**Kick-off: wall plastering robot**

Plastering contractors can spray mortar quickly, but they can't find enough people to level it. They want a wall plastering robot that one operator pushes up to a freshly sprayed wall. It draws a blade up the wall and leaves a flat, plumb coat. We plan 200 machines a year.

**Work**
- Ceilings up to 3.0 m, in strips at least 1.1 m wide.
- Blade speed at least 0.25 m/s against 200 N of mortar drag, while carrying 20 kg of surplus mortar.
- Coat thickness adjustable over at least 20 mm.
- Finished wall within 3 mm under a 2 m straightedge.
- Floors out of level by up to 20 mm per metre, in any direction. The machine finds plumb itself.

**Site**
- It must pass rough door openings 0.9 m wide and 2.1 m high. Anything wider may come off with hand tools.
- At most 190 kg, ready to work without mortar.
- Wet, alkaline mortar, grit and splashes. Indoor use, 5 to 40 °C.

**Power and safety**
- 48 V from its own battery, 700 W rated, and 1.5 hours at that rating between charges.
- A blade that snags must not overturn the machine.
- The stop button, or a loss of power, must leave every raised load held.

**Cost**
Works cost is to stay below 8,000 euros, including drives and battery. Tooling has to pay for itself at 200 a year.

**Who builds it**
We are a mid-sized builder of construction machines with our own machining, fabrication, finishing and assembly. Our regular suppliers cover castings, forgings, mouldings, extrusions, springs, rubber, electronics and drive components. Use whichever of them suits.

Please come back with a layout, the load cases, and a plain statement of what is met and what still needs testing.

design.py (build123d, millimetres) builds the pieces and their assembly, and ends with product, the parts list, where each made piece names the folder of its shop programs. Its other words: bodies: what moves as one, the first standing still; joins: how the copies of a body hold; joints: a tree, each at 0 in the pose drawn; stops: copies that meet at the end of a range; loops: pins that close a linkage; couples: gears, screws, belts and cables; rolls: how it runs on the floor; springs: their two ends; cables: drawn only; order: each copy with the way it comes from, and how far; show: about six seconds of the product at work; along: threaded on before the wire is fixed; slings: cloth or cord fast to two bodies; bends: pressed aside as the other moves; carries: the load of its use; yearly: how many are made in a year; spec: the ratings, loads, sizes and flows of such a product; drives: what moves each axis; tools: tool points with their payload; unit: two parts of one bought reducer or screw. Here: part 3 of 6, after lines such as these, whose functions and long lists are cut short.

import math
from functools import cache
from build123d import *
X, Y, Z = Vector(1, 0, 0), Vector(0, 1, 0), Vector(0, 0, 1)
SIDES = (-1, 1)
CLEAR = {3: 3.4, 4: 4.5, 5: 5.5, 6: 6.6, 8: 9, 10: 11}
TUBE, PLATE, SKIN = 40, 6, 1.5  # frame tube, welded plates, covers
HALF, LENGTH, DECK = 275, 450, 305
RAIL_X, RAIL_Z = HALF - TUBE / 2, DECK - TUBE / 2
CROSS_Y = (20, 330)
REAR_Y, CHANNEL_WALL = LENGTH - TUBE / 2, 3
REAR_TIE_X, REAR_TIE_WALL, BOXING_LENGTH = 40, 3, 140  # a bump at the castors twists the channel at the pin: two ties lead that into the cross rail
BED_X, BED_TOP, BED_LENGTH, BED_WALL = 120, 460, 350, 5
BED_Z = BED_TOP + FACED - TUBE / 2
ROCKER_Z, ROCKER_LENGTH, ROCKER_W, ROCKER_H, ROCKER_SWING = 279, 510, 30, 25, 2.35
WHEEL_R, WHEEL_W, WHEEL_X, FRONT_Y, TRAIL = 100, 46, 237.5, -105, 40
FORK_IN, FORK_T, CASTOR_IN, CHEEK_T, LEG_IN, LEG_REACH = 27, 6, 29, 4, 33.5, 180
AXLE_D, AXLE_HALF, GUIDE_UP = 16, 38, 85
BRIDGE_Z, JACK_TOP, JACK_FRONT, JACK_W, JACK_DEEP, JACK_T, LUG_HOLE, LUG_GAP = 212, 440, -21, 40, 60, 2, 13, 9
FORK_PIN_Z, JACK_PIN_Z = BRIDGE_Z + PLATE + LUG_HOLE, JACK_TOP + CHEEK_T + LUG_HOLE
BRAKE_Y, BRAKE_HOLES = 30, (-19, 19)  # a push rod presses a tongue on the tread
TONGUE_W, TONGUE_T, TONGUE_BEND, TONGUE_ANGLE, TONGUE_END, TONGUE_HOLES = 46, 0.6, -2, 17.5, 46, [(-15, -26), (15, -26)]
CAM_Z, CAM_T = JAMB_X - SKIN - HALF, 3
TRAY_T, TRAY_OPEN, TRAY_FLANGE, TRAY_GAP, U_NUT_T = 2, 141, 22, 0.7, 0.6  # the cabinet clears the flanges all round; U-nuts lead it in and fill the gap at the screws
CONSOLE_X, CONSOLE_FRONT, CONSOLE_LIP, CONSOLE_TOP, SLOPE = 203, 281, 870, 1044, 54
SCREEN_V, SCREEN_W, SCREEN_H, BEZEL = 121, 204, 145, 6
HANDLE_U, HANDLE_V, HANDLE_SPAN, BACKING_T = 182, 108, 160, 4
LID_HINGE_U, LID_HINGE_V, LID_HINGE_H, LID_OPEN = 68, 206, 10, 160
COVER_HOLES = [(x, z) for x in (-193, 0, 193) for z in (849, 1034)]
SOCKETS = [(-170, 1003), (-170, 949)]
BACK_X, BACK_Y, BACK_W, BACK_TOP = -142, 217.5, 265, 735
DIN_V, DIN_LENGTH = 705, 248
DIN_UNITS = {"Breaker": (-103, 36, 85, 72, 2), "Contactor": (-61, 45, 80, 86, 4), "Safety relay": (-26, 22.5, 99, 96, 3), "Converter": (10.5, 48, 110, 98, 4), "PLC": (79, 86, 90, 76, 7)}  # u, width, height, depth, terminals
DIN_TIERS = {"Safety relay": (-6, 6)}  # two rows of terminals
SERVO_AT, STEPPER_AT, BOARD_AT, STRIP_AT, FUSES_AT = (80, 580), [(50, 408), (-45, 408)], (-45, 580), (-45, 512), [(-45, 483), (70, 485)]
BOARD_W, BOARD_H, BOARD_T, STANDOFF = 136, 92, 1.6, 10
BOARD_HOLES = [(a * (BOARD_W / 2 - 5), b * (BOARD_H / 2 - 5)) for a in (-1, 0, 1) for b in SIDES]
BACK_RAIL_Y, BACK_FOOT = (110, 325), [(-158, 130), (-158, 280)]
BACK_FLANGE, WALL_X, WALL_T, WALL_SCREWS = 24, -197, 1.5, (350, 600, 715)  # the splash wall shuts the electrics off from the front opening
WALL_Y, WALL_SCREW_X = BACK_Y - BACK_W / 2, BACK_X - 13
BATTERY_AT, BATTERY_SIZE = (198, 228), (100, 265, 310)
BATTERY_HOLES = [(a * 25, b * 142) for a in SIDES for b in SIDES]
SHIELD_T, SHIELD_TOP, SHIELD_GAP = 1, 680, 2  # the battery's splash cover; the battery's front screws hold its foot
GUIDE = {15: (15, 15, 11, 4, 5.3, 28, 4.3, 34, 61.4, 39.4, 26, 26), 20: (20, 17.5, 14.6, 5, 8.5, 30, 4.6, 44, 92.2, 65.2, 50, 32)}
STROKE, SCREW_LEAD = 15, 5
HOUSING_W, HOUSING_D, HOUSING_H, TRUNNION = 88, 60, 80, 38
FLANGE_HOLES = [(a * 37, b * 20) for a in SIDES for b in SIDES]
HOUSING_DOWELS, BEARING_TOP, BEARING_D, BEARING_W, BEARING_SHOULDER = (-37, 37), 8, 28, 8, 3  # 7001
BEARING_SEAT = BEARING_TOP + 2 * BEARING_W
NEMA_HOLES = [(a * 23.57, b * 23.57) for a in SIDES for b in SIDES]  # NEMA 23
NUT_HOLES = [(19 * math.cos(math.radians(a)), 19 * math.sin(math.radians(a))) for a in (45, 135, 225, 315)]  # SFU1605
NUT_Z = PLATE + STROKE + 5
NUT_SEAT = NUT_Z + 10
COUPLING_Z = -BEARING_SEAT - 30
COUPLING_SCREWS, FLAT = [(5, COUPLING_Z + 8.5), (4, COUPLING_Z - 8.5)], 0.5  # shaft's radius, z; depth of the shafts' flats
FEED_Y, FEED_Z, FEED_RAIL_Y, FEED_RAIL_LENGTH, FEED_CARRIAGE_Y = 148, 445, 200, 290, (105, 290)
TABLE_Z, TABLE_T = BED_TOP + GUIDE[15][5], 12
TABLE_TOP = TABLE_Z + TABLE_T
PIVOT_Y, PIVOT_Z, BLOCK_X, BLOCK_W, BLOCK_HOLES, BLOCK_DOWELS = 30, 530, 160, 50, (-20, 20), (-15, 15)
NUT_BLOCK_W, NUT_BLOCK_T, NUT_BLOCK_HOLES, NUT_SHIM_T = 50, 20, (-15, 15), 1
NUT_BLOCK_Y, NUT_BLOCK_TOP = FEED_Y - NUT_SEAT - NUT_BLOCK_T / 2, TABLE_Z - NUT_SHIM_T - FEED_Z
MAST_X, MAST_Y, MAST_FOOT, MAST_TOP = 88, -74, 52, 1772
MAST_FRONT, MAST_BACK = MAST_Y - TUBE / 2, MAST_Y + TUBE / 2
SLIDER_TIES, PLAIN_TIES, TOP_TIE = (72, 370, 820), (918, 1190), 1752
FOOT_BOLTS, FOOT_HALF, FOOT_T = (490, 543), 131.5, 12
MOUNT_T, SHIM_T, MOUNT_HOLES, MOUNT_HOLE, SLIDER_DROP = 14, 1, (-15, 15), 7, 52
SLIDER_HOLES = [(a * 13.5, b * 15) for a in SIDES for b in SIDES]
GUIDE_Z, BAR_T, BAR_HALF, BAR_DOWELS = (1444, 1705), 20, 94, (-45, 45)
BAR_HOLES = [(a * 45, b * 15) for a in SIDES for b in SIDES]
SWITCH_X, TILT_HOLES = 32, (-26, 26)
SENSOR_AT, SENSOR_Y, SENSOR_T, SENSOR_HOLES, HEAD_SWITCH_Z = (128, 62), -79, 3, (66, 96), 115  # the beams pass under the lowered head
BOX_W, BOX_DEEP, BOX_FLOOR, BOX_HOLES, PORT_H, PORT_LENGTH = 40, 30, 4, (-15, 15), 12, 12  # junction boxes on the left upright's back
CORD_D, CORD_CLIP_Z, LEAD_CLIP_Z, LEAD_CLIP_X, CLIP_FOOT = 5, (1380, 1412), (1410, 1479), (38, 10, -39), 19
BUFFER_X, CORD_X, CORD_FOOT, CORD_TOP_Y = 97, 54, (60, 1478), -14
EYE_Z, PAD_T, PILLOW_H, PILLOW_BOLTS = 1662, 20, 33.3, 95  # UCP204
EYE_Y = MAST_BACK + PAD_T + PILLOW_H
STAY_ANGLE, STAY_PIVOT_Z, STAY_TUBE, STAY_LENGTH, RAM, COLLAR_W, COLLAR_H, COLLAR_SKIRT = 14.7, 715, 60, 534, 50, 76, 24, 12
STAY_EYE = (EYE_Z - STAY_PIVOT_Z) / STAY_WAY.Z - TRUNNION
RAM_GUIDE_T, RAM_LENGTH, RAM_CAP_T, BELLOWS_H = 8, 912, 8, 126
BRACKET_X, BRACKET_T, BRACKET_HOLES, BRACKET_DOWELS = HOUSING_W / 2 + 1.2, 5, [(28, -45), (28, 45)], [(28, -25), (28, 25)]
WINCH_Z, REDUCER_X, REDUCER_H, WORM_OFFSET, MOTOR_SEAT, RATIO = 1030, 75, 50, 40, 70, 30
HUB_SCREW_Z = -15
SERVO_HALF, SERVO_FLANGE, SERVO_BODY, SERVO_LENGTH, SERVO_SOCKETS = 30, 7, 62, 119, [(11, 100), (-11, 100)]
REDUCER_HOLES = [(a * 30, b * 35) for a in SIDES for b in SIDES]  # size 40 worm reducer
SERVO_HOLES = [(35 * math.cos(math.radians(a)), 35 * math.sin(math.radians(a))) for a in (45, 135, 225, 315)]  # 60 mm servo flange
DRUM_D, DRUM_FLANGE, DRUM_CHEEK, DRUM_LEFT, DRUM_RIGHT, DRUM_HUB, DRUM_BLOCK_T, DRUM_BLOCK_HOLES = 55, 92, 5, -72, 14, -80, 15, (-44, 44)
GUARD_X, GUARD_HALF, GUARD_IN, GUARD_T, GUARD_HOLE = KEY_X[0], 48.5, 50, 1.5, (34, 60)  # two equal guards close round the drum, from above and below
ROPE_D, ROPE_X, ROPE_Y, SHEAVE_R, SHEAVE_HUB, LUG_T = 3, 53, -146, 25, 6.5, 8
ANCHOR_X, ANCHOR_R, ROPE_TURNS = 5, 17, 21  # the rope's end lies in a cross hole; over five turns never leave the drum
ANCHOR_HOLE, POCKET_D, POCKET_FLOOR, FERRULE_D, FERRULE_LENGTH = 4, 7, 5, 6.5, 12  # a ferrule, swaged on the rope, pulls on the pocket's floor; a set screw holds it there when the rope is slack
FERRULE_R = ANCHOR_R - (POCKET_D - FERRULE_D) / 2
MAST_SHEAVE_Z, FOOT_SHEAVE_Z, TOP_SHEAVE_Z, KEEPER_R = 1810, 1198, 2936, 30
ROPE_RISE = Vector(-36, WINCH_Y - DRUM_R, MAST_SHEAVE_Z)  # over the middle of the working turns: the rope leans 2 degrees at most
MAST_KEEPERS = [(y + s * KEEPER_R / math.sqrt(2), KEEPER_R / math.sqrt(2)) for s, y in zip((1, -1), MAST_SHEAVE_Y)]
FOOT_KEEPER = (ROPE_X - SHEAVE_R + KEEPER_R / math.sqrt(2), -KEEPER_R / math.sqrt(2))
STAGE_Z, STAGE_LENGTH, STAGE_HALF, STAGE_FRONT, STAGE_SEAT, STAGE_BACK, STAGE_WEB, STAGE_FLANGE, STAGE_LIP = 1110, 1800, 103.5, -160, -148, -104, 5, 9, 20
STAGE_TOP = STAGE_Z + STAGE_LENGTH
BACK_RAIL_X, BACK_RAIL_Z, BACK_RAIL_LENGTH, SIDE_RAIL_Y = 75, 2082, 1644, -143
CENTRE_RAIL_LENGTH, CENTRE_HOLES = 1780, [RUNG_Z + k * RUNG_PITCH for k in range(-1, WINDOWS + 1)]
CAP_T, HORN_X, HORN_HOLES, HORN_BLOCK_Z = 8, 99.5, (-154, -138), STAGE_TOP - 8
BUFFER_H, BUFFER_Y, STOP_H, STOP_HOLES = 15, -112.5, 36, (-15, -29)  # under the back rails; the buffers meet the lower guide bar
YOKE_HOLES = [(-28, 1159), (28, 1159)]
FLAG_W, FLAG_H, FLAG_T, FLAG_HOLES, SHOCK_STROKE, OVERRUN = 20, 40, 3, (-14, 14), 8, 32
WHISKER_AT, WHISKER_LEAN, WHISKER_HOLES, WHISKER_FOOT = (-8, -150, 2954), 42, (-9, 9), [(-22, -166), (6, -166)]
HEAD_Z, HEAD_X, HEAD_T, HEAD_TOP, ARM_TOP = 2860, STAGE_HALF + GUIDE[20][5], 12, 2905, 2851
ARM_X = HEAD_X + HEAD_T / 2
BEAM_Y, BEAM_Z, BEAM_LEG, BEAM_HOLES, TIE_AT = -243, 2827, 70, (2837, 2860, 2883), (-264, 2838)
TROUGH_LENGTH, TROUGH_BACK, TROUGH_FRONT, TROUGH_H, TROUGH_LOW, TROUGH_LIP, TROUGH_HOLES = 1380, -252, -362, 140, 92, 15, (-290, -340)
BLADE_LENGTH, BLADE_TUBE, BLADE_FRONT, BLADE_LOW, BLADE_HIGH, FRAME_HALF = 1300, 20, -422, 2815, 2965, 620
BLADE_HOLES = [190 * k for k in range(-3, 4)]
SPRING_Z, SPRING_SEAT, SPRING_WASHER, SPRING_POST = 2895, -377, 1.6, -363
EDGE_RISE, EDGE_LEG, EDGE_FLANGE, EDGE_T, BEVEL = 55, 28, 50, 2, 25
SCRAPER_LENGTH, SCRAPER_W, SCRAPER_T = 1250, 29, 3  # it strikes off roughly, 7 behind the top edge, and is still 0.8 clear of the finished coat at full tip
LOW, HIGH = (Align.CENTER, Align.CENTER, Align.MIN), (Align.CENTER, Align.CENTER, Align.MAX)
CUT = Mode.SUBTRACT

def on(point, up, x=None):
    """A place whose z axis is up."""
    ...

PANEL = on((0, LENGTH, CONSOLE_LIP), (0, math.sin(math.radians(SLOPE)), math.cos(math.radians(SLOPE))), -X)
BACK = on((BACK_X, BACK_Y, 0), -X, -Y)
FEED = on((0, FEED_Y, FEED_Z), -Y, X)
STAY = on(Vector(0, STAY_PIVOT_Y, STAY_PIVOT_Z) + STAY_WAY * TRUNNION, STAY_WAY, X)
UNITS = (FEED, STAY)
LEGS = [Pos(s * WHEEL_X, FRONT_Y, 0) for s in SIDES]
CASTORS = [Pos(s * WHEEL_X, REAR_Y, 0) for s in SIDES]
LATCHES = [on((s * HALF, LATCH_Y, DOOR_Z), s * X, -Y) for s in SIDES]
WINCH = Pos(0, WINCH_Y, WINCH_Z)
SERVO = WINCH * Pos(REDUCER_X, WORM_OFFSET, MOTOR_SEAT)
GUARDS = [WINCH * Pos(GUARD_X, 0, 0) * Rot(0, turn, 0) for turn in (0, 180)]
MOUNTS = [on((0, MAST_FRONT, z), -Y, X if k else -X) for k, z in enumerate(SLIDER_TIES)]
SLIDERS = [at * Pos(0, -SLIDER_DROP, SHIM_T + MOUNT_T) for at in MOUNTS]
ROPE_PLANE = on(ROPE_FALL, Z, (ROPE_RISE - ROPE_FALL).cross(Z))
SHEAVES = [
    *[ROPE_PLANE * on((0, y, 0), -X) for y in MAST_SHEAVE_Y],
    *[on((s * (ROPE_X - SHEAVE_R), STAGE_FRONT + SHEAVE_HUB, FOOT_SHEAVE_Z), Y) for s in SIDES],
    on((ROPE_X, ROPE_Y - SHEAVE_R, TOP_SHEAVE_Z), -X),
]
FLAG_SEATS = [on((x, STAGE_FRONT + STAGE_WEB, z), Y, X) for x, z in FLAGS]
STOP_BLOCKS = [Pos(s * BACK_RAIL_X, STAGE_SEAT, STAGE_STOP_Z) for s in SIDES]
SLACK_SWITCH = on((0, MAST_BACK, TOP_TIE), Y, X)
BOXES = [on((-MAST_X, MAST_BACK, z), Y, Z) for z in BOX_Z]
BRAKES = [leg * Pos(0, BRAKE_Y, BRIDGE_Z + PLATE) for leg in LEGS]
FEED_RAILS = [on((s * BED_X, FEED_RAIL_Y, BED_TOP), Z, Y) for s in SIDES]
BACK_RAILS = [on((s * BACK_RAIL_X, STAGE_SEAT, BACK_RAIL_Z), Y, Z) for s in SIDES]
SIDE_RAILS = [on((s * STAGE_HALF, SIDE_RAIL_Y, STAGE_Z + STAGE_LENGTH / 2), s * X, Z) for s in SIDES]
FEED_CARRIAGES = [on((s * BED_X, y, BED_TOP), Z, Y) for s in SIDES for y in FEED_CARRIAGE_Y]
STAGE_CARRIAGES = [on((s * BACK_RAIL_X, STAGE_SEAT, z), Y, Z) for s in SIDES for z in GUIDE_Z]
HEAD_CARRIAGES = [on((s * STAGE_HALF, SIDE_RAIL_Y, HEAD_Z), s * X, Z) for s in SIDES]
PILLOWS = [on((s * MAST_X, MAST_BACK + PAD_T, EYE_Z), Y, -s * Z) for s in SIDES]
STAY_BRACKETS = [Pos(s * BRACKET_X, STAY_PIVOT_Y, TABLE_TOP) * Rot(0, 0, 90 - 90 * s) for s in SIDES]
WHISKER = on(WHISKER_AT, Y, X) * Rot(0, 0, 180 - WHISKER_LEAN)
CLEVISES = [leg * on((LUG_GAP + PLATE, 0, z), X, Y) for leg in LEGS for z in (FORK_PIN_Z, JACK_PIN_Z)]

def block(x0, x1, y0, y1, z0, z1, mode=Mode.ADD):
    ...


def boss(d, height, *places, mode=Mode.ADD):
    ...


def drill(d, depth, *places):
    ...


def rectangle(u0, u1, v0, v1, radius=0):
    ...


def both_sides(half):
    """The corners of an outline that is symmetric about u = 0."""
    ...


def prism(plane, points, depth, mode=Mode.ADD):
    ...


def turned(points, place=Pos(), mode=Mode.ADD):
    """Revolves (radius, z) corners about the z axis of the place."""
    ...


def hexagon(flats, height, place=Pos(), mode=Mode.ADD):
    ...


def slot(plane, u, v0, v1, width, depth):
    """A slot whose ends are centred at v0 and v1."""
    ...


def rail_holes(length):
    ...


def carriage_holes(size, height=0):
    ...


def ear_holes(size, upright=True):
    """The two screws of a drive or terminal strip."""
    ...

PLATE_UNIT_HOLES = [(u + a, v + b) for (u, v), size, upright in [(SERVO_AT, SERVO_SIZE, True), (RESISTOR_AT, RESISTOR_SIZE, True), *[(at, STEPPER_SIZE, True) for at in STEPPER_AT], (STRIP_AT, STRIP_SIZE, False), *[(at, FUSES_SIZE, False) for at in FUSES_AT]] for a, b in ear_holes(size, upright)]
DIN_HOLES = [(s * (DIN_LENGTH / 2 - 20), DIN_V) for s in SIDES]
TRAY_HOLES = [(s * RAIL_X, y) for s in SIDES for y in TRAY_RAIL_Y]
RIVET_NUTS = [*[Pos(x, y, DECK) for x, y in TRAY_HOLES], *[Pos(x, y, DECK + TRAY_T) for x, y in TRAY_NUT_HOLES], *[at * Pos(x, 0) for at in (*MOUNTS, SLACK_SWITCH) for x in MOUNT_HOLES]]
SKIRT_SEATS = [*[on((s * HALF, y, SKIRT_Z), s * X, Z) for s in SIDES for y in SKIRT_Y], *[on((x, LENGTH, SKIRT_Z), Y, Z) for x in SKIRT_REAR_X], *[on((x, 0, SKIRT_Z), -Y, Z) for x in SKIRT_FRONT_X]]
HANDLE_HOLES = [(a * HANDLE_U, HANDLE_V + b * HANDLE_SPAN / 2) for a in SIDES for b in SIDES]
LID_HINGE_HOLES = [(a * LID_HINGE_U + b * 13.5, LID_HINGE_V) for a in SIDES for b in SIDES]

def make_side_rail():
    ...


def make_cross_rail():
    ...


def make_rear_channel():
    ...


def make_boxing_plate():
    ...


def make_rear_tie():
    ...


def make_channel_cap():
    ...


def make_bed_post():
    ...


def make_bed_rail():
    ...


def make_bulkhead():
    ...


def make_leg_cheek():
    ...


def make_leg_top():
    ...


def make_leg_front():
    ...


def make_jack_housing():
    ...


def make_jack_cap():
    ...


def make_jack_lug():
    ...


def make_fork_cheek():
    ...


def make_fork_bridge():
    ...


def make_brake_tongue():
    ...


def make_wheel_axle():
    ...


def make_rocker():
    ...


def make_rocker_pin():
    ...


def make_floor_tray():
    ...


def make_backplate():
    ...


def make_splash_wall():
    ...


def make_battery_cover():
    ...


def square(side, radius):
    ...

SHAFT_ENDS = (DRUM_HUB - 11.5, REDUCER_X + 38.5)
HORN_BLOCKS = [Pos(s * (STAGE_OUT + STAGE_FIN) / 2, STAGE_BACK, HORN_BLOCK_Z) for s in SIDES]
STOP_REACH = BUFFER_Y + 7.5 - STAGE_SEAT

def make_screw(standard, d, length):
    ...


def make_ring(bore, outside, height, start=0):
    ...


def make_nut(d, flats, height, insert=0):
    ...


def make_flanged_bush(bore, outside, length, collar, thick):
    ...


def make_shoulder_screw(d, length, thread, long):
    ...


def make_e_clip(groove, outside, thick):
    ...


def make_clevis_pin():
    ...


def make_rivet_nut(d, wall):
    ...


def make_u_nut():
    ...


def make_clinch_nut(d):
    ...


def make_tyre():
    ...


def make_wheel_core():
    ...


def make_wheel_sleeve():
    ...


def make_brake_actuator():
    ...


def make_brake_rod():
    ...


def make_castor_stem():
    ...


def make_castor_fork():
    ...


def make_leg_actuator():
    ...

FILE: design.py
def make_leg_rod():
    with BuildPart() as rod:
        turned([(0, -9), (7.5, -9), (8.5, -8), (8.5, 146), (0, 146)])
        drill(6.2, 18, on((9, 0, 0), X))
    return rod.part


# Linear guides


def rail_section(size, play=0):
    width, high, waist = GUIDE[size][:3]
    w, n = width / 2 + play, waist / 2 + play
    return both_sides([(w, -play), (w, 0.45 * high), (n, 0.58 * high), (n, 0.68 * high), (w, 0.8 * high), (w, high + play)])


@cache
def make_profile_rail(size, length):
    high, _, screw, sink = GUIDE[size][1:5]
    with BuildPart() as rail:
        prism(Plane.YZ.offset(-length / 2), rail_section(size), length)
        with Locations(*[(x, 0, high) for x in rail_holes(length)]):
            CounterBoreHole(CLEAR[screw] / 2, screw - 0.25, sink)
    return rail.part


@cache
def make_carriage(size):
    screw, _, top, gap, width, length, steel = GUIDE[size][3:10]
    with BuildPart() as carriage:
        block(-steel / 2, steel / 2, -width / 2, width / 2, gap, top)
        block(-length / 2, length / 2, 0.5 - width / 2, width / 2 - 0.5, gap, top - 1)
        prism(Plane.YZ.offset(-length / 2), rail_section(size, 0.1), length, CUT)
        drill(screw, screw + 1, *carriage_holes(size))
    return carriage.part


def make_centre_rail():
    with BuildPart() as rail:
        prism(Plane.XY, both_sides([(20, 0), (20, 24), (14, 24), (14, 5)]), CENTRE_RAIL_LENGTH)
        for s in SIDES:  # hardened shafts; their tapered ends find the sliders' rollers from 2 off line
            turned([(0, 0), (0.7, 0), (3, 25), (3, CENTRE_RAIL_LENGTH), (0, CENTRE_RAIL_LENGTH)], Pos(s * 12.5, 17))
        drill(CLEAR[4], 5, *[on((0, 5, z - STAGE_Z - (STAGE_LENGTH - CENTRE_RAIL_LENGTH) / 2), Y) for z in CENTRE_HOLES])
    return rail.part


ROLLERS = (-30, 0, 30)


def make_slider():
    with BuildPart() as slider:
        block(-20, 20, -43, 43, 0, 13)
        drill(CLEAR[5], 13, *[Pos(x, y, 13) for x, y in SLIDER_HOLES])
        drill(9.5, 6, *[Pos(x, y, 13) for x, y in SLIDER_HOLES])
    return slider.part


def make_slider_roller():
    with BuildPart() as roller:
        turned([(0, 0), (6, 0), (6, 4.5), (11, 4.5), (11, 5.5), (9.4, 7.5), (9.4, 10.5), (11, 12.5), (11, 13.5), (6, 13.5), (6, 12.5), (0, 12.5)])
    return roller.part


# Screw unit

RING_Z = NUT_Z + 50 + STROKE


def make_ball_screw():
    end = COUPLING_Z + 5
    with BuildPart() as screw:
        turned([(0, end), (5, end), (5, -BEARING_SEAT - 12), (6, -BEARING_SEAT - 12), (6, -BEARING_TOP), (8, -BEARING_TOP), (8, RING_Z), (11, RING_Z), (11, RING_Z + 5), (0, RING_Z + 5)])
        block(-5, 5, 5 - FLAT, 5, end, end + 8, CUT)
    return screw.part


def make_ball_nut():
    with BuildPart() as nut:
        turned([(8.2, NUT_Z), (24, NUT_Z), (24, NUT_SEAT), (14, NUT_SEAT), (14, NUT_Z + 50), (8.2, NUT_Z + 50)])
        block(-24, 24, -20, 20, NUT_Z, NUT_Z + 50, Mode.INTERSECT)
        drill(CLEAR[5], 10, *[Pos(x, y, NUT_SEAT) for x, y in NUT_HOLES])
    return nut.part


def make_bearing_nut():
    with BuildPart() as nut:  # its nose bears on the inner ring and preloads the pair; the hexagon stands in the open bore
        boss(16.8, 3.5, Pos(0, 0, -BEARING_SEAT - 3.5))
        hexagon(19, -8, Pos(0, 0, -BEARING_SEAT - 3.5))
        drill(12, 11.5, Pos(0, 0, -BEARING_SEAT))
    return nut.part


def make_coupling():
    with BuildPart() as coupling:
        turned([(5, 17), (12.5, 17), (12.5, -17), (4, -17), (4, 0), (5, 0)], Pos(0, 0, COUPLING_Z))
        drill(4, 10, *[on((0, 12.5, z), Y) for _, z in COUPLING_SCREWS])
    return coupling.part


def make_stepper():
    with BuildPart() as motor:
        prism(Plane.XY, rectangle(-28.2, 28.2, -28.2, 28.2, 4), -147)
        prism(Plane.XY.offset(-147), rectangle(-26, 26, -26, 26, 12), -18)  # encoder behind the brake
        boss(38.1, 1.6, Pos())
        for x, y in NEMA_HOLES:
            block(0.8 * x, 1.3 * x, 0.8 * y, 1.3 * y, -165, -5, CUT)
        drill(5.2, 5, *[Pos(x, y) for x, y in NEMA_HOLES])
        drill(8.1, 22, Pos(0, 0, 1.6))
    return motor.part


def make_stepper_shaft():
    with BuildPart() as shaft:
        boss(8, 41, Pos(0, 0, -20))
        block(-4, 4, 4 - FLAT, 4, 6, 21, CUT)
    return shaft.part


def make_pillow_block():
    with BuildPart() as housing:
        prism(Plane.XY, rectangle(-63.5, 63.5, -19, 19, 11), 14)
        prism(Plane.XZ.offset(-13), both_sides([(35, 7), (31.7, 65, 30)]), 26)
        boss(6, 38, Pos(0, 0, PILLOW_H) * Rot(0, 40, 0))  # grease nipple
        turned([(0, -13), (21, -13), (21, -8.5), (14.2, -8.5), (14.2, 8.5), (21, 8.5), (21, 13), (0, 13)], on((0, 0, PILLOW_H), Y), CUT)
        for s in SIDES:
            slot(Plane.XY.rotated((0, 0, 90)), 0, s * PILLOW_BOLTS / 2 - 2.5, s * PILLOW_BOLTS / 2 + 2.5, 13, 14)
    return housing.part


def make_pillow_ring():
    with BuildPart() as ring:
        turned([(10, -12.7), (15, -12.7), (15, -8.7), (14.1, -8.7), (14.1, 8.7), (15, 8.7), (15, 18.3), (10, 18.3)], on((0, 0, PILLOW_H), -Y))
        drill(6, 6, on((0, -14, PILLOW_H + 15), Z))
    return ring.part

def make_bellows():
    lean, folds, low = math.tan(math.radians(STAY_ANGLE)), 16, 2
    levels = []
    for k in range(folds + 1):
        t = k / folds
        z, pleat = low + t * (BELLOWS_H - 8 - low), 7 * (k % 2)
        levels.append((z, 45 - 13 * t + pleat, 60 - 26.9 * t + pleat * min(1, 0.4 + 3 * t)))
    levels.append((BELLOWS_H, *levels[-1][1:]))
    wall = lambda inset: Solid.make_loft([Wire.make_polygon([(u, v - z * lean, z) for u, v in rectangle(inset - a, a - inset, inset - b, b - inset)]) for z, a, b in levels], ruled=True)
    with BuildPart() as bellows:
        add(wall(0))
        add(wall(2), mode=CUT)
        prism(Plane.XY, rectangle(-54, 54, -65, 65, 4), low)
        prism(Plane.XY, rectangle(-43, 43, -58.5, 57.5), low, CUT)
    return bellows.part


# Winch; the reducer's origin is the middle of its output


def make_reducer():
    axis = on((0, 0, 0), X)
    with BuildPart() as case:
        prism(Plane.YZ.offset(-24), rectangle(2 - REDUCER_H, 71, -50, 50, 6), 48)
        block(-36.5, 36.5, -REDUCER_H, 6.5 - REDUCER_H, -50, 50)
        block(-34, 34, -45, 62, -3, 3)
        block(-34, 34, -3, 3, -48, 48)
        for s in SIDES:  # the other feet, and ribs to their corners
            block(-36.5, 36.5, -REDUCER_H, 30, s * 43.5, s * 50)
            prism(Plane.YZ.offset(-33), [(-3, s * 3), (25, s * 46), (30, s * 44), (3, -s * 1)], 66)
        block(-36.5, 36.5, 64.5, 71, -44, 44)
        boss(66, 69, axis * Pos(0, 0, -34.5))
        boss(58, 73, axis * Pos(0, 0, -36.5))
        for s in SIDES:
            drill(5, 8, *[on((s * 34.5, 0, 0), s * X) * Rot(0, 0, 45 + 90 * k) * Pos(24, 0, 2) for k in range(4)])  # for an output flange
            drill(CLEAR[6], 6.5, *[on((s * 30, 71, z), Y) for z in (-35, 35)])
        boss(50, 66, axis * Pos(0, 0, -33) * Pos(*(axis.inverse() * Pos(0, WORM_OFFSET, 0)).position))
        boss(60, 12, Pos(0, WORM_OFFSET, 49))
        prism(Plane.XY.offset(MOTOR_SEAT - 10), rectangle(-32, 32, WORM_OFFSET - 32, WORM_OFFSET + 32, 3), 10)
        turned([(0, -37), (15.1, -37), (15.1, -11), (32, -11), (32, 11), (15.1, 11), (15.1, 37), (0, 37)], axis, CUT)
        turned([(0, -41), (9, -41), (9, 37.5), (14.2, 37.5), (14.2, MOTOR_SEAT - 3.5), (25.05, MOTOR_SEAT - 3.5), (25.05, MOTOR_SEAT), (0, MOTOR_SEAT)], Pos(0, WORM_OFFSET), CUT)
        drill(CLEAR[6], 6.5, *[on((x, -REDUCER_H, z), -Y) for x, z in REDUCER_HOLES])
        drill(6, 17, on((0, WORM_OFFSET + 30, MOTOR_SEAT + HUB_SCREW_Z), Y))
        drill(5, 10, *[Pos(x, WORM_OFFSET + y, MOTOR_SEAT) for x, y in SERVO_HOLES])
    return case.part


def make_reducer_wheel():
    with BuildPart() as wheel:  # its teeth aren't drawn
        turned([(9, -39), (15, -39), (15, -10.8), (31, -10.8), (31, 10.8), (15, 10.8), (15, 39), (9, 39)])
        block(0, 11.8, -3, 3, -39, 39, CUT)
    return wheel.part


def make_reducer_worm():
    with BuildPart() as worm:  # bored and keyed for the servo's shaft
        turned([(0, -110.8), (8.5, -110.8), (8.5, -32), (14, -32), (14, -4), (7, -4), (7, -31), (0, -31)])
        block(0, 9.3, -2.5, 2.5, -31, -4, CUT)
        drill(4, 7.5, on((0, 14, HUB_SCREW_Z), Y))
    return worm.part


SERVO_SECTION = [(a * u, b * v) for a, b, order in ((1, 1, 1), (-1, 1, -1), (-1, -1, 1), (1, -1, -1)) for u, v in [(SERVO_HALF, 19), (20, 20), (19, SERVO_HALF)][::order]]


def make_servo():
    with BuildPart() as motor:
        prism(Plane.XY, square(2 * SERVO_HALF, 3), SERVO_FLANGE)
        prism(Plane.XY, SERVO_SECTION, SERVO_BODY)
        boss(50, 3, Pos(0, 0, -3))
        drill(CLEAR[5], SERVO_FLANGE, *[Pos(x, y, SERVO_FLANGE) for x, y in SERVO_HOLES])
        boss(14.1, 24, Pos(0, 0, -3), mode=CUT)
    return motor.part


def make_servo_cap():
    with BuildPart() as cap:  # over brake and encoder, with the two plugs
        prism(Plane.XY.offset(SERVO_BODY), SERVO_SECTION, SERVO_LENGTH - SERVO_BODY)
        boss(15, 10, *[on((x, -SERVO_HALF, z), -Y) for x, z in SERVO_SOCKETS])
    return cap.part


def make_servo_shaft():
    with BuildPart() as shaft:
        boss(14, 50, Pos(0, 0, -30))
        block(0, 9, -2.5, 2.5, -28, -6)  # its key
    return shaft.part


def make_sheave():
    root = SHEAVE_R - ROPE_D / 2
    with BuildPart() as sheave:
        turned([(7.1, -3.5), (13, -3.5), (13, -5), (27, -5), (27, -3), (root + 0.8, -1.6), (root, 0), (root + 0.8, 1.6), (27, 3), (27, 5), (13, 5), (13, 3.5), (7.1, 3.5)])
    return sheave.part


def make_sheave_hub():
    with BuildPart() as hub:
        turned([(4.05, -SHEAVE_HUB), (8, -SHEAVE_HUB), (8, -3.7), (7, -3.7), (7, 3.7), (8, 3.7), (8, 5.5), (4.05, 5.5)])
    return hub.part


# Controls, sensors and electrics


def make_touch_panel():
    with BuildPart() as panel:
        prism(Plane.XY, rectangle(-SCREEN_W / 2, SCREEN_W / 2, -SCREEN_H / 2, SCREEN_H / 2, 4), BEZEL)
        prism(Plane.XY, rectangle(-95.5, 95.5, -68.5, 68.5, 3), -28)
        block(-78, 78, -44, 48, BEZEL - 2, BEZEL, CUT)
        drill(4, 8, *[on((s * 50, 0, -28), -Z) for s in SIDES])
    return panel.part


def make_window(width, height):
    with BuildPart() as window:
        Box(width, height, 1, align=LOW)
    return window.part


def make_battery_gauge():
    with BuildPart() as gauge:
        prism(Plane.XY, rectangle(-25, 25, -14, 14, 2), 3)
        block(-22.5, 22.5, -11, 11, -20, 0)
        for s in SIDES:
            prism(Plane.XZ.offset(-4), [(s * 22.5, -SKIN), (s * 23.2, -SKIN), (s * 22.5, -7)], 8)
            block(s * 20.5, s * 21.5, -5, 5, -20, -1, CUT)  # behind the catch
        block(-18, 18, -8, 8, 1.5, 3, CUT)
    return gauge.part


def make_button():
    with BuildPart() as button:
        turned([(0, -36), (8, -36), (8, -30), (9.8, -30), (9.8, -16), (11, -16), (11, 0), (12.5, 0), (12.5, 1.2), (10.5, 3), (8.8, 3), (8.8, 2), (8.5, 2), (8.5, 5, 1.5), (0, 5)])
    return button.part


def make_stop_button():
    with BuildPart() as button:
        turned([(0, -46), (10.5, -46), (10.5, -13), (11, -13), (11, 0), (14.7, 0), (14.7, 5), (8, 5), (8, 9), (0, 9)])
    return button.part


def make_stop_head():
    with BuildPart() as head:
        turned([(0, 9), (15, 9), (15, 19, 6), (0, 19)])
    return head.part


def make_handle():
    half, high, bend = HANDLE_SPAN / 2, 33, 20
    with BuildPart() as handle:
        with BuildLine(Plane.YZ):
            FilletPolyline((-half, 0), (-half, high), (half, high), (half, 0), radius=bend)
        with BuildSketch(Plane.XY):
            with Locations((0, -half)):
                Ellipse(11, 8)
        sweep()
        drill(6, 13, *[on((0, s * half, 0), -Z) for s in SIDES])
    return handle.part


def make_lid_hinge_base():
    with BuildPart() as base:
        block(-18, 18, -4.5, 6.5, 0, 4)
        for s in SIDES:
            prism(Plane.YZ.offset(s * 9.2), both_sides([(4.5, 0), (4.5, LID_HINGE_H + 4.5, 4.4)]), s * 8.8)
        boss(3, 20, on((-10, 0, LID_HINGE_H), X))
        drill(3, 6, *[on((s * 13.5, 0, 0), -Z) for s in SIDES])
    return base.part


def make_lid_hinge_leaf():
    axis = on((-9, 0, 0), X, Y)
    with BuildPart() as leaf:
        boss(9, 18, axis)
        block(-9, 9, -20, 0, BEZEL + 3 - LID_HINGE_H, 1.5)
        prism(Plane(Rot(LID_OPEN, 0, 0) * axis), [(0, 4 - LID_HINGE_H), (5, 4 - LID_HINGE_H), (3, 0), (0, 0)], 18)  # heel that stops it open
        boss(3.1, 18, axis, mode=CUT)
    return leaf.part


def make_socket():
    with BuildPart() as socket:
        turned([(0, -16), (9.5, -16), (10, -15.5), (10, 0), (12, 0), (12, 2), (10, 2), (10, 10), (0, 10)])
    return socket.part


def make_socket_cap():
    with BuildPart() as cap:  # hangs by its tether while the plug is in
        boss(28, 1.5, Pos())
        block(0, 60, -1.5, 1.5, 0, 1.5)
        boss(23, 8, Pos(68, 0))
        boss(23.2, 1.5, Pos(), mode=CUT)  # stretched over the socket
        drill(20, 6.5, Pos(68, 0, 8))
    return cap.part


def make_plug():
    with BuildPart() as plug:
        turned([(10, 2.5), (13.5, 2.5), (13.5, 20), (11.5, 20), (11.5, 44), (12.5, 44), (12.5, 56), (7, 68), (0, 68), (0, 10), (10, 10)])
    return plug.part


def make_latch_body():
    with BuildPart() as body:
        prism(Plane.XY, rectangle(-14, 14, -44, 44, 12), 4)
        boss(22, -CAM_Z - 0.2, Pos(0, 0, CAM_Z + 0.2))
        drill(12.2, 4 - CAM_Z, Pos(0, 0, 4))
    return body.part


def make_latch_handle():
    with BuildPart() as handle:
        prism(Plane.XY.offset(4.2), rectangle(-8, 8, -34, 34, 6), 4)
        boss(12, 4.2 - CAM_Z, Pos(0, 0, CAM_Z))
        block(-4, 4, -4, 4, CAM_Z - CAM_T, CAM_Z)
        drill(5, 9, on((0, 0, CAM_Z - CAM_T), -Z))
    return handle.part


def make_latch_cam():
    with BuildPart() as cam:
        prism(Plane.XY.offset(CAM_Z), rectangle(-10, 40, -10, 10, 6), -CAM_T)
        block(-4.05, 4.05, -4.05, 4.05, CAM_Z - CAM_T, CAM_Z, CUT)
        for s in SIDES:  # ramps that draw the door onto its gasket
            prism(Plane.YZ.offset(12), [(s * 3, CAM_Z), (s * 10, CAM_Z - CAM_T + 0.3), (s * 10, CAM_Z)], 28, CUT)
    return cam.part


def make_barrel_sensor(ahead, behind):
    with BuildPart() as sensor:  # M12 x 1, with its lock nut
        boss(12, ahead + behind, Pos(0, 0, -ahead))
        hexagon(17, 4)
    return sensor.part


def make_inclinometer():
    with BuildPart() as sensor:
        prism(Plane.XY, rectangle(-32, 32, -24, 24, 4), 5)
        prism(Plane.XY, rectangle(-20, 20, -24, 24, 4), 26)
        drill(CLEAR[4], 5, *[Pos(x, 0, 5) for x in TILT_HOLES])
    return sensor.part


def make_junction_box(length, ports):
    with BuildPart() as box:
        prism(Plane.XY, rectangle(-length / 2, length / 2, -BOX_W / 2, BOX_W / 2, 1.5), BOX_DEEP)
        for at in ports:
            hexagon(11, 5, at)
            turned([(0, 0), (5, 0), (5, PORT_LENGTH, 2), (0, PORT_LENGTH)], at)
        with Locations(*[(u, 0, BOX_DEEP) for u in BOX_HOLES]):  # the screws' wells lie outside the lid's seal
            CounterBoreHole(CLEAR[4] / 2, 4.25, BOX_DEEP - BOX_FLOOR)
    return box.part


def make_slack_switch():
    roller = on((ROPE_RISE.X - 9, 0, ROPE_RISE.Y - ROPE_D / 2 - 8 - MAST_BACK), X)
    with BuildPart() as switch:  # the taut rope holds its sprung roller back; the lever's swing isn't drawn
        prism(Plane.XY, rectangle(-21, 21, -15, 15, 3), 22)
        block(-26, -21, -5, 5, 8, 22)
        boss(16, 19, roller)
        drill(CLEAR[5], 22, *[Pos(x, 0, 22) for x in MOUNT_HOLES])
    return switch.part


def make_whisker_switch():
    with BuildPart() as switch:
        prism(Plane.XY, rectangle(-14, 14, -22, 22, 3), 20)
        boss(15, 14, on((0, 22, 10), Y))
        drill(CLEAR[4], 20, *[Pos(u, 0, 20) for u in WHISKER_HOLES])
    return switch.part


def make_whisker(d, start, length):
    with BuildPart() as whisker:
        boss(d, length, on((0, start, 10), Y))
    return whisker.part


def make_battery():
    w, l, h = BATTERY_SIZE
    with BuildPart() as battery:
        prism(Plane.XY, rectangle(-w / 2, w / 2, -l / 2, l / 2, 5), h)
        block(-35, 35, -l / 2 - 18, l / 2 + 18, 0, 3)
        block(-12, 12, l / 2 - 70, l / 2 - 22, h, h + 16)  # keyed power socket
        boss(22, 8, Pos(0, -80, h))  # charging socket
        drill(CLEAR[5], 3, *[Pos(x, y, 3) for x, y in BATTERY_HOLES])
    return battery.part


def make_din_rail():
    with BuildPart() as rail:  # EN 60715, 35 x 7.5
        prism(Plane.YZ.offset(-DIN_LENGTH / 2), both_sides([(13.5, 0), (13.5, 6.5), (17.5, 6.5), (17.5, 7.5), (12.5, 7.5), (12.5, 1)]), DIN_LENGTH)
        drill(CLEAR[4], 1, *[Pos(u, 0, 1) for u, _ in DIN_HOLES])
    return rail.part


def make_din_unit(name):
    _, width, height, depth, poles = DIN_UNITS[name]
    h = height / 2
    with BuildPart() as unit:
        prism(Plane.YZ.offset(-width / 2), both_sides([(17.6, 7.5), (17.6, 6.4), (16.9, 6.4), (17.6, 4), (h, 4), (h, depth - 18), (23, depth - 18), (23, depth)]), width)
        drill(6, 5, *[Pos((k - (poles - 1) / 2) * width / poles, s * ((h + 23) / 2 + row), depth - 18) for k in range(poles) for s in SIDES for row in DIN_TIERS.get(name, (0,))])  # terminals
    return unit.part


def make_plate_unit(size, upright=True):
    w, h, depth = size
    with BuildPart() as unit:
        block(-w / 2, w / 2, -h / 2, h / 2, 0, depth)
        for u, v in ear_holes(size, upright):
            block(u - 6, u + 6, v - 6, v + 6, 0, 4)
        for k in range(min(5, w // 10) if upright else 0):
            block(4 - w / 2 + 7 * k, 8 - w / 2 + 7 * k, -h / 2, h / 2, depth - 8, depth, CUT)  # cooling fins
        drill(CLEAR[4], 4, *[Pos(u, v, 4) for u, v in ear_holes(size, upright)])
    return unit.part


# Screws: standard, size, length, and the seat of each head. Those on the legs, drives, mast, stage and head go in with thread locker.

WHEELS = [leg * on((0, 0, WHEEL_R), -s * X, -s * Y) for s, leg in zip(SIDES, LEGS)]
FORK_CHEEKS = [leg * Rot(0, 0, turn) * Pos(FORK_IN, 0, WHEEL_R) for leg in LEGS for turn in (0, 180)]
AXLE_ENDS = [leg * on((s * AXLE_HALF, 0, WHEEL_R), s * X) for leg in LEGS for s in SIDES]
PIVOT_PINS = [on((s * FOOT_HALF, PIVOT_Y, PIVOT_Z), s * X) for s in SIDES]
PIN_ENDS = [on((s * (FOOT_HALF - FOOT_T), PIVOT_Y, PIVOT_Z), -s * X) for s in SIDES]
SHAFT_WASHERS = [WINCH * on((x + s / 2, 0, 0), s * X) for s, x in zip(SIDES, SHAFT_ENDS)]
PILLOW_WASHERS = [at * Pos(s * PILLOW_BOLTS / 2, 0, 14) for at in PILLOWS for s in SIDES]
SHAFT_COLLARS = [on((s * RAM / 2, EYE_Y, EYE_Z), s * X, Y) for s in SIDES]
DRUM = WINCH * on((0, 0, 0), X, Z)
TOP_BLADE = Pos(0, BLADE_FRONT, BLADE_HIGH) * Rot(-EDGE_RISE, 0, 0)
CAP_TOP, BLADE_Y = STAGE_TOP + CAP_T, BLADE_FRONT + BLADE_TUBE / 2
CARRIAGE_WASHERS = [at * hole for at in STAGE_CARRIAGES for hole in carriage_holes(15, BAR_T)]
HEAD_WASHERS = [at * hole for at in HEAD_CARRIAGES for hole in carriage_holes(20, HEAD_T)]
SENSOR_SEATS = [on((s * MAST_X, MAST_BACK, z), Y) for s in SIDES for z in SENSOR_HOLES]
MOUNT_WASHERS = [at * Pos(x, 0, SHIM_T + MOUNT_T) for at in MOUNTS for x in MOUNT_HOLES]
SPRING_SEATS = [on((s * ARM_X, SPRING_SEAT, SPRING_Z), -Y) for s in SIDES]
GLANDS = [Pos(CORD_X, CORD_FOOT[0], CORD_FOOT[1] + PLATE), Pos(CORD_X, CORD_TOP_Y, CAP_TOP)]
KEEPERS = [
    *[ROPE_PLANE * on((SHEAVE_HUB + LUG_T, y, z), X) for y, z in MAST_KEEPERS], *[on((s * FOOT_KEEPER[0], STAGE_FRONT - LUG_T, FOOT_SHEAVE_Z + FOOT_KEEPER[1]), -Y) for s in SIDES],
    on((ROPE_X + SHEAVE_HUB + LUG_T, ROPE_Y - SHEAVE_R, TOP_SHEAVE_Z + KEEPER_R), X),
]
BLADE_SEATS = [on((x, BLADE_Y, z), way) for z, way in ((BLADE_HIGH, Z), (BLADE_LOW, -Z)) for x in BLADE_HOLES]
CLINCH_NUTS = {
    "Backplate-1": [*[BACK * on((u, v, -2), -Z) for u, v in PLATE_UNIT_HOLES + DIN_HOLES], *[on((WALL_SCREW_X, WALL_Y + 2, z), Y) for z in WALL_SCREWS]],
    "Console frame-1": [on((x, CONSOLE_FRONT + SKIN + 2, z), Y) for x, z in COVER_HOLES],
    "Whisker bracket-1": [WHISKER * on((u, 0, -2), -Z) for u in WHISKER_HOLES],
}
CORD_CLIPS = [on((-MAST_X, MAST_BACK, z), Y, Z) for z in CORD_CLIP_Z]
LEAD_CLIPS = [*[on((x, MAST_FRONT, LEAD_CLIP_Z[0]), Y, X) for x in LEAD_CLIP_X[:2]], on((LEAD_CLIP_X[2], MAST_FRONT, LEAD_CLIP_Z[1]), Y, Z), on((0, MAST_BACK, SLIDER_TIES[0]), Y, X)]
SOCKET_SEATS = [on((x, CONSOLE_FRONT, z), -Y) for x, z in SOCKETS]
COIL_CLIPS = [on((-MAST_X - TUBE / 2, -70, z), -X, Z) for z in (1020, 375)]
SERVO_CLIPS = [*[on((MAST_X, MAST_BACK, z), Y, Z) for z in (715, 820)], on((MAST_X + 18, MAST_BACK + PLATE, 938), Y, Z)]
ROPE_END = Pos(ROPE_X, ROPE_Y - 2 * SHEAVE_R, BEAM_Z + HEAD_T)


def rail_seats(rails, size, length):
    return [at * Pos(x, 0, GUIDE[size][1] - GUIDE[size][4]) for at in rails for x in rail_holes(length)]


SCREWS = {
    "Brake screw": ("ISO4762", 4, 10, [at * Pos(x, 0, 4) for at in BRAKES for x in BRAKE_HOLES]),
    "Tongue screw": ("ISO7380", 4, 6, [leg * on((x, y, BRIDGE_Z - TONGUE_T), -Z) for leg in LEGS for x, y in TONGUE_HOLES]),
    "Axle screw": ("ISO4017", 8, 16, [at * Pos(0, 0, 2) for at in AXLE_ENDS]),
    "Tray screw": ("ISO7380", 5, 10, [Pos(x, y, DECK + TRAY_T) for x, y in TRAY_HOLES]),
    "Battery screw": ("ISO7380", 5, 12, [Pos(BATTERY_AT[0] + x, BATTERY_AT[1] + y, DECK + TRAY_T + 3 + SHIELD_T * (y < 0)) for x, y in BATTERY_HOLES]),
    "Backplate screw": ("ISO7380", 4, 6, [on((BACK_X, y, BED_Z), -X) for y in BACK_RAIL_Y]),
    "Backplate foot screw": ("ISO7380", 5, 10, [Pos(x, y, DECK + TRAY_T + 2) for x, y in BACK_FOOT]),
    "Wall screw": ("ISO7380", 4, 6, [on((WALL_SCREW_X, WALL_Y - WALL_T, z), -Y) for z in WALL_SCREWS]),
    "Drive screw": ("ISO7380", 4, 8, [BACK * Pos(u, v, 4) for u, v in PLATE_UNIT_HOLES]),
    "DIN rail screw": ("ISO7380", 4, 6, [BACK * Pos(u, v, 1) for u, v in DIN_HOLES]),
    "Board screw": ("ISO7380", 3, 6, [BACK * Pos(*BOARD_AT) * Pos(u, v, STANDOFF + BOARD_T) for u, v in BOARD_HOLES]),
    "Cabinet screw": ("ISO7380", 4, 10, SKIRT_SEATS),
    "Latch screw": ("ISO7380", 5, 8, [at * on((0, 0, CAM_Z - CAM_T), -Z) for at in LATCHES]),
    "Cover screw": ("ISO7380", 4, 6, [on((x, CONSOLE_FRONT, z), -Y) for x, z in COVER_HOLES]),
    "Strap screw": ("ISO7380", 4, 8, [PANEL * on((s * 50, SCREEN_V, -30), -Z) for s in SIDES]),
    "Handle screw": ("ISO7380", 6, 16, [PANEL * on((u, v, -SKIN - BACKING_T), -Z) for u, v in HANDLE_HOLES]),
    "Lid hinge screw": ("ISO7380", 3, 6, [PANEL * on((u, v, -SKIN), -Z) for u, v in LID_HINGE_HOLES]),
    "Panel screw": ("ISO7380", 3, 8, [PANEL * Pos(0, LID_HINGE_V)]),
    "Feed rail screw": ("ISO4762", 4, 14, rail_seats(FEED_RAILS, 15, FEED_RAIL_LENGTH)),
    "Table screw": ("ISO4762", 4, 16, [at * hole for at in FEED_CARRIAGES for hole in carriage_holes(15, TABLE_T)]),
    "Nut block screw": ("ISO4762", 6, 25, [Pos(x, NUT_BLOCK_Y, TABLE_TOP) for x in NUT_BLOCK_HOLES]),
    "Pivot block screw": ("ISO4762", 8, 25, [on((s * BLOCK_X, PIVOT_Y + y, TABLE_Z), -Z) for s in SIDES for y in BLOCK_HOLES]),
    "Bracket screw": ("ISO4762", 8, 16, [at * Pos(x, y, BRACKET_T) for at in STAY_BRACKETS for x, y in BRACKET_HOLES]),
    "Pin screw": ("ISO4017", 8, 16, [at * Pos(0, 0, 2) for at in PIN_ENDS]),
    "Ball nut screw": ("ISO4762", 5, 25, [unit * on((x, y, NUT_Z), -Z) for unit in UNITS for x, y in NUT_HOLES]),
    "Housing screw": ("ISO4762", 5, 16, [unit * Pos(x, y, PLATE) for unit in UNITS for x, y in FLANGE_HOLES]),
    "Coupling screw": ("ISO4026", 4, 6, [unit * on((0, r - FLAT + 6, z), Y) for unit in UNITS for r, z in COUPLING_SCREWS]),
    "Stepper screw": ("ISO4762", 5, 14, [unit * on((x, y, -HOUSING_H - 5), -Z) for unit in UNITS for x, y in NEMA_HOLES]),
    "Collar screw": ("ISO7380", 4, 10, [STAY * on((0, s * COLLAR_W / 2, PLATE + STAY_LENGTH - COLLAR_SKIRT / 2), s * Y) for s in SIDES]),
    "Shaft collar screw": ("ISO4026", 6, 6, [at * on((16, 0, 7), X) for at in SHAFT_COLLARS]),
    "Eye clamp screw": ("ISO4026", 8, 20, [STAY * Pos(0, 0, STAY_EYE + 9.99 + 20)]),
    "Pillow grub screw": ("ISO4026", 6, 5, [at * Pos(0, -14, PILLOW_H + 15) for at in PILLOWS]),
    "Pillow bolt": ("ISO4017", 10, 30, [at * Pos(0, 0, 2) for at in PILLOW_WASHERS]),
    "Foot bolt": ("ISO4762", 8, 16, [on((s * MAST_X, MAST_BACK - 3, z), -Y) for s in SIDES for z in FOOT_BOLTS]),
    "Mount screw": ("ISO7380", 5, 25, [at * Pos(0, 0, 1) for at in MOUNT_WASHERS]),
    "Slider screw": ("ISO4762", 5, 20, [at * Pos(x, y, 7) for at in SLIDERS for x, y in SLIDER_HOLES]),
    "Sensor bracket screw": ("ISO7380", 5, 12, [at * Pos(0, 0, SENSOR_T) for at in SENSOR_SEATS]),
    "Inclinometer screw": ("ISO4762", 4, 10, [on((x, MAST_FRONT + 5, GUIDE_Z[0]), Y) for x in TILT_HOLES]),
    "Box screw": ("ISO4762", 4, 10, [at * Pos(u, 0, BOX_FLOOR) for at in BOXES for u in BOX_HOLES]),
    "Slack switch screw": ("ISO7380", 5, 30, [SLACK_SWITCH * Pos(x, 0, 22) for x in MOUNT_HOLES]),
    "Reducer screw": ("ISO4762", 6, 12, [WINCH * on((REDUCER_X + x, 6.5 - REDUCER_H, z), Y) for x, z in REDUCER_HOLES]),
    "Drum block screw": ("ISO4762", 6, 16, [WINCH * on((DRUM_HUB - DRUM_BLOCK_T / 2, 10.5 - REDUCER_H, z), Y) for z in DRUM_BLOCK_HOLES]),
    "Servo screw": ("ISO4762", 5, 16, [SERVO * Pos(x, y, SERVO_FLANGE) for x, y in SERVO_HOLES]),
    "Worm hub screw": ("ISO4026", 4, 6, [SERVO * on((0, 13, HUB_SCREW_Z), Y)]),
    "Drum shaft screw": ("ISO7380", 8, 16, [at * Pos(0, 0, 2) for at in SHAFT_WASHERS]),
    "Guard screw": ("ISO7380", 5, 8, [at * on((s * GUARD_HOLE[0], GUARD_T - REDUCER_H, GUARD_HOLE[1]), Y) for at in GUARDS for s in SIDES]),
    "Rope clamp screw": ("ISO4026", 5, 6, [DRUM * on((-FERRULE_R - FERRULE_D / 2 - 6, 0, ANCHOR_X), -X)]),
    "Rope keeper": ("ISO7380", 4, 20, KEEPERS),
    "Sheave screw": ("ISO7380", 8, 20, [at * Pos(0, 0, 5.5) for at in SHEAVES]),
    "Guide bar screw": ("ISO4762", 6, 20, [on((x, MAST_FRONT, z + v), Y) for z in GUIDE_Z for x, v in BAR_HOLES]),
    "Guide carriage screw": ("ISO4762", 4, 25, [at * Pos(0, 0, 0.8) for at in CARRIAGE_WASHERS]),
    "Back rail screw": ("ISO4762", 4, 16, rail_seats(BACK_RAILS, 15, BACK_RAIL_LENGTH)),
    "Side rail screw": ("ISO4762", 5, 16, rail_seats(SIDE_RAILS, 20, STAGE_LENGTH)),
    "Centre rail screw": ("ISO7380", 4, 10, [on((0, STAGE_SEAT + 5, z), Y) for z in CENTRE_HOLES]),
    "Stop block screw": ("ISO4762", 5, 50, [at * on((0, STOP_REACH, z), Y) for at in STOP_BLOCKS for z in STOP_HOLES]),
    "Yoke screw": ("ISO10642", 6, 20, [on((x, STAGE_FRONT - LUG_T, z), -Y) for x, z in YOKE_HOLES]),

    "Flag screw": ("ISO10642", 3, 8, [at * Pos(0, v, FLAG_T) for at in FLAG_SEATS for v in FLAG_HOLES]),
    "Horn screw": ("ISO4762", 5, 30, [Pos(s * HORN_X, y, CAP_TOP + 12) for s in SIDES for y in HORN_HOLES]),
    "Horn block screw": ("ISO4762", 4, 20, [at * on((0, 12, 0), Y) for at in HORN_BLOCKS]),
    "Whisker foot screw": ("ISO7380", 4, 8, [Pos(x, y, CAP_TOP + 2) for x, y in WHISKER_FOOT]),
    "Whisker switch screw": ("ISO4762", 4, 25, [WHISKER * Pos(u, 0, 20) for u in WHISKER_HOLES]),
    "Head carriage screw": ("ISO7380", 5, 18, [at * Pos(0, 0, 1) for at in HEAD_WASHERS]),
    "Beam screw": ("ISO4762", 6, 25, [on((s * (HEAD_X + HEAD_T), y, z), s * X) for s in SIDES for y, z in [TIE_AT, *[(BEAM_Y + HEAD_T / 2, z) for z in BEAM_HOLES]]]),
    "Trough screw": ("ISO7380", 5, 10, [Pos(s * ARM_X, y, ARM_TOP + 1.2) for s in SIDES for y in TROUGH_HOLES]),
    "Blade screw": ("ISO7380", 4, 10, [*[Pos(x, BLADE_Y, BLADE_HIGH + EDGE_T) for x in BLADE_HOLES], *[on((x, BLADE_Y, BLADE_LOW - SCRAPER_T), -Z) for x in BLADE_HOLES]]),
}


def screws(name):
    *size, seats = SCREWS[name]
    return each(make_screw(*size), seats)


def each(piece, places):
    return [at * piece for at in places]


def pair(piece, x, y, z):
    return [Pos(s * x, y, z) * piece for s in SIDES]


if __name__ == "__main__":
    SEAM = 0.1  # between a bearing's two rings as drawn
    assembly = Compound(children=[
        *pair(make_side_rail(), RAIL_X, 0, RAIL_Z),  # Side rail
        *each(make_cross_rail(), [Pos(0, y, RAIL_Z) for y in CROSS_Y]),  # Cross rail
        on((0, REAR_Y, DECK), -Z, X) * make_rear_channel(),  # Rear channel-1
        Pos(0, REAR_Y, DECK - CHANNEL_WALL - PLATE) * make_boxing_plate(),  # Boxing plate-1
        *pair(make_rear_tie(), REAR_TIE_X, CROSS_Y[1] + TUBE / 2, RAIL_Z),  # Rear tie
        *pair(make_channel_cap(), HALF - CHANNEL_WALL / 2, REAR_Y, RAIL_Z),  # Channel cap
        *each(make_bed_post(), [Pos(s * BED_X, y, DECK) for s in SIDES for y in CROSS_Y]),  # Bed post
        *pair(make_bed_rail(), BED_X, 0, BED_Z),  # Bed rail
        FEED * make_bulkhead(),  # Bulkhead-1
        *each(make_leg_cheek(), [leg * Pos(s * (LEG_IN + CHEEK_T / 2), 0, 0) for leg in LEGS for s in SIDES]),  # Leg cheek
        *pair(make_leg_top(), WHEEL_X, FRONT_Y, DECK - PLATE),  # Leg top
        *pair(make_leg_front(), WHEEL_X, FRONT_Y, 0),  # Leg front
        *pair(make_jack_housing(), WHEEL_X, FRONT_Y, DECK),  # Jack housing
        *pair(make_jack_cap(), WHEEL_X, FRONT_Y, JACK_TOP),  # Jack cap
        *each(make_jack_lug(), [leg * Pos(s * (LUG_GAP + PLATE / 2), 0, z - LUG_HOLE) for z in (JACK_PIN_Z, FORK_PIN_Z) for leg in LEGS for s in SIDES]),  # Jack lug
        *each(make_fork_cheek(), FORK_CHEEKS),  # Fork cheek
        *pair(make_fork_bridge(), WHEEL_X, FRONT_Y, BRIDGE_Z),  # Fork bridge
        *each(make_wheel_axle(), WHEELS),  # Wheel axle
        *each(make_ring(8.4, 24, 2), AXLE_ENDS),  # Axle washer
        *screws("Axle screw"),  # Axle screw
        *each(make_shoulder_screw(8, 5, 6, 7), [at * on((FORK_T, 0, GUIDE_UP), X) for at in FORK_CHEEKS]),  # Fork guide screw
        *pair(make_brake_tongue(), WHEEL_X, FRONT_Y, BRIDGE_Z),  # Brake tongue
        *screws("Tongue screw"),  # Tongue screw
        *each(make_brake_actuator(), BRAKES),  # Brake actuator
        *each(make_brake_rod(), BRAKES),  # Brake rod
        *screws("Brake screw"),  # Brake screw
        *each(make_wheel_sleeve(), WHEELS),  # Wheel sleeve
        *each(make_wheel_core(), WHEELS),  # Wheel core
        *each(make_tyre(), WHEELS),  # Wheel tyre
        *pair(make_leg_actuator(), WHEEL_X, FRONT_Y, JACK_PIN_Z),  # Leg actuator
        *pair(make_leg_rod(), WHEEL_X, FRONT_Y, FORK_PIN_Z),  # Leg actuator rod
        *each(make_clevis_pin(), CLEVISES),  # Clevis pin
        *each(make_e_clip(5, 11, 0.7), [at * Pos(0, 0, -2 * (LUG_GAP + PLATE) - 0.925) for at in CLEVISES]),  # Clevis clip
        Pos(0, REAR_Y, ROCKER_Z) * make_rocker(),  # Rocker-1
        *each(make_flanged_bush(16.03, 18, 12, 24, 1), [on((0, REAR_Y + s * ROCKER_W / 2, ROCKER_Z), s * Y) for s in SIDES]),  # Rocker bush
        *each(make_ring(16.1, 22, 0.5, 1.25), [on((0, REAR_Y + s * ROCKER_W / 2, ROCKER_Z), s * Y) for s in SIDES]),  # Rocker shim
        on((0, LENGTH, ROCKER_Z), Y) * make_rocker_pin(),  # Rocker pin-1
        on((0, LENGTH - TUBE, ROCKER_Z), -Y) * make_ring(13, 24, 2.5),  # Rocker washer-1
        on((0, LENGTH - TUBE - 2.5, ROCKER_Z), -Y) * make_nut(12, 18, 10.8, 3.6),  # Rocker nut-1
        *each(make_castor_stem(), CASTORS),  # Castor stem
        *each(make_castor_fork(), CASTORS),  # Castor fork
        *each(make_wheel_core(), [at * on((0, -TRAIL, WHEEL_R), X) for at in CASTORS]),  # Castor core
        *each(make_tyre(), [at * on((0, -TRAIL, WHEEL_R), X) for at in CASTORS]),  # Castor tyre
        Pos(0, 0, DECK) * make_floor_tray(),  # Floor tray-1
        *each(make_rivet_nut(5, 2), RIVET_NUTS),  # Rivet nut
        *each(make_u_nut(), [at * Pos(0, 0, -SKIN - TRAY_GAP) for at in SKIRT_SEATS]),  # Skirt nut
        *each(make_clinch_nut(4), [at for places in CLINCH_NUTS.values() for at in places]),  # Clinch nut
        *screws("Tray screw"),  # Tray screw
        Pos(*BATTERY_AT, DECK + TRAY_T) * make_battery(),  # Battery-1
        make_battery_cover(),  # Battery cover-1
        *screws("Battery screw"),  # Battery screw
        BACK * make_backplate(),  # Backplate-1
        *screws("Backplate screw"),  # Backplate screw
        *screws("Backplate foot screw"),  # Backplate foot screw
        make_splash_wall(),  # Splash wall-1
        *screws("Wall screw"),  # Wall screw
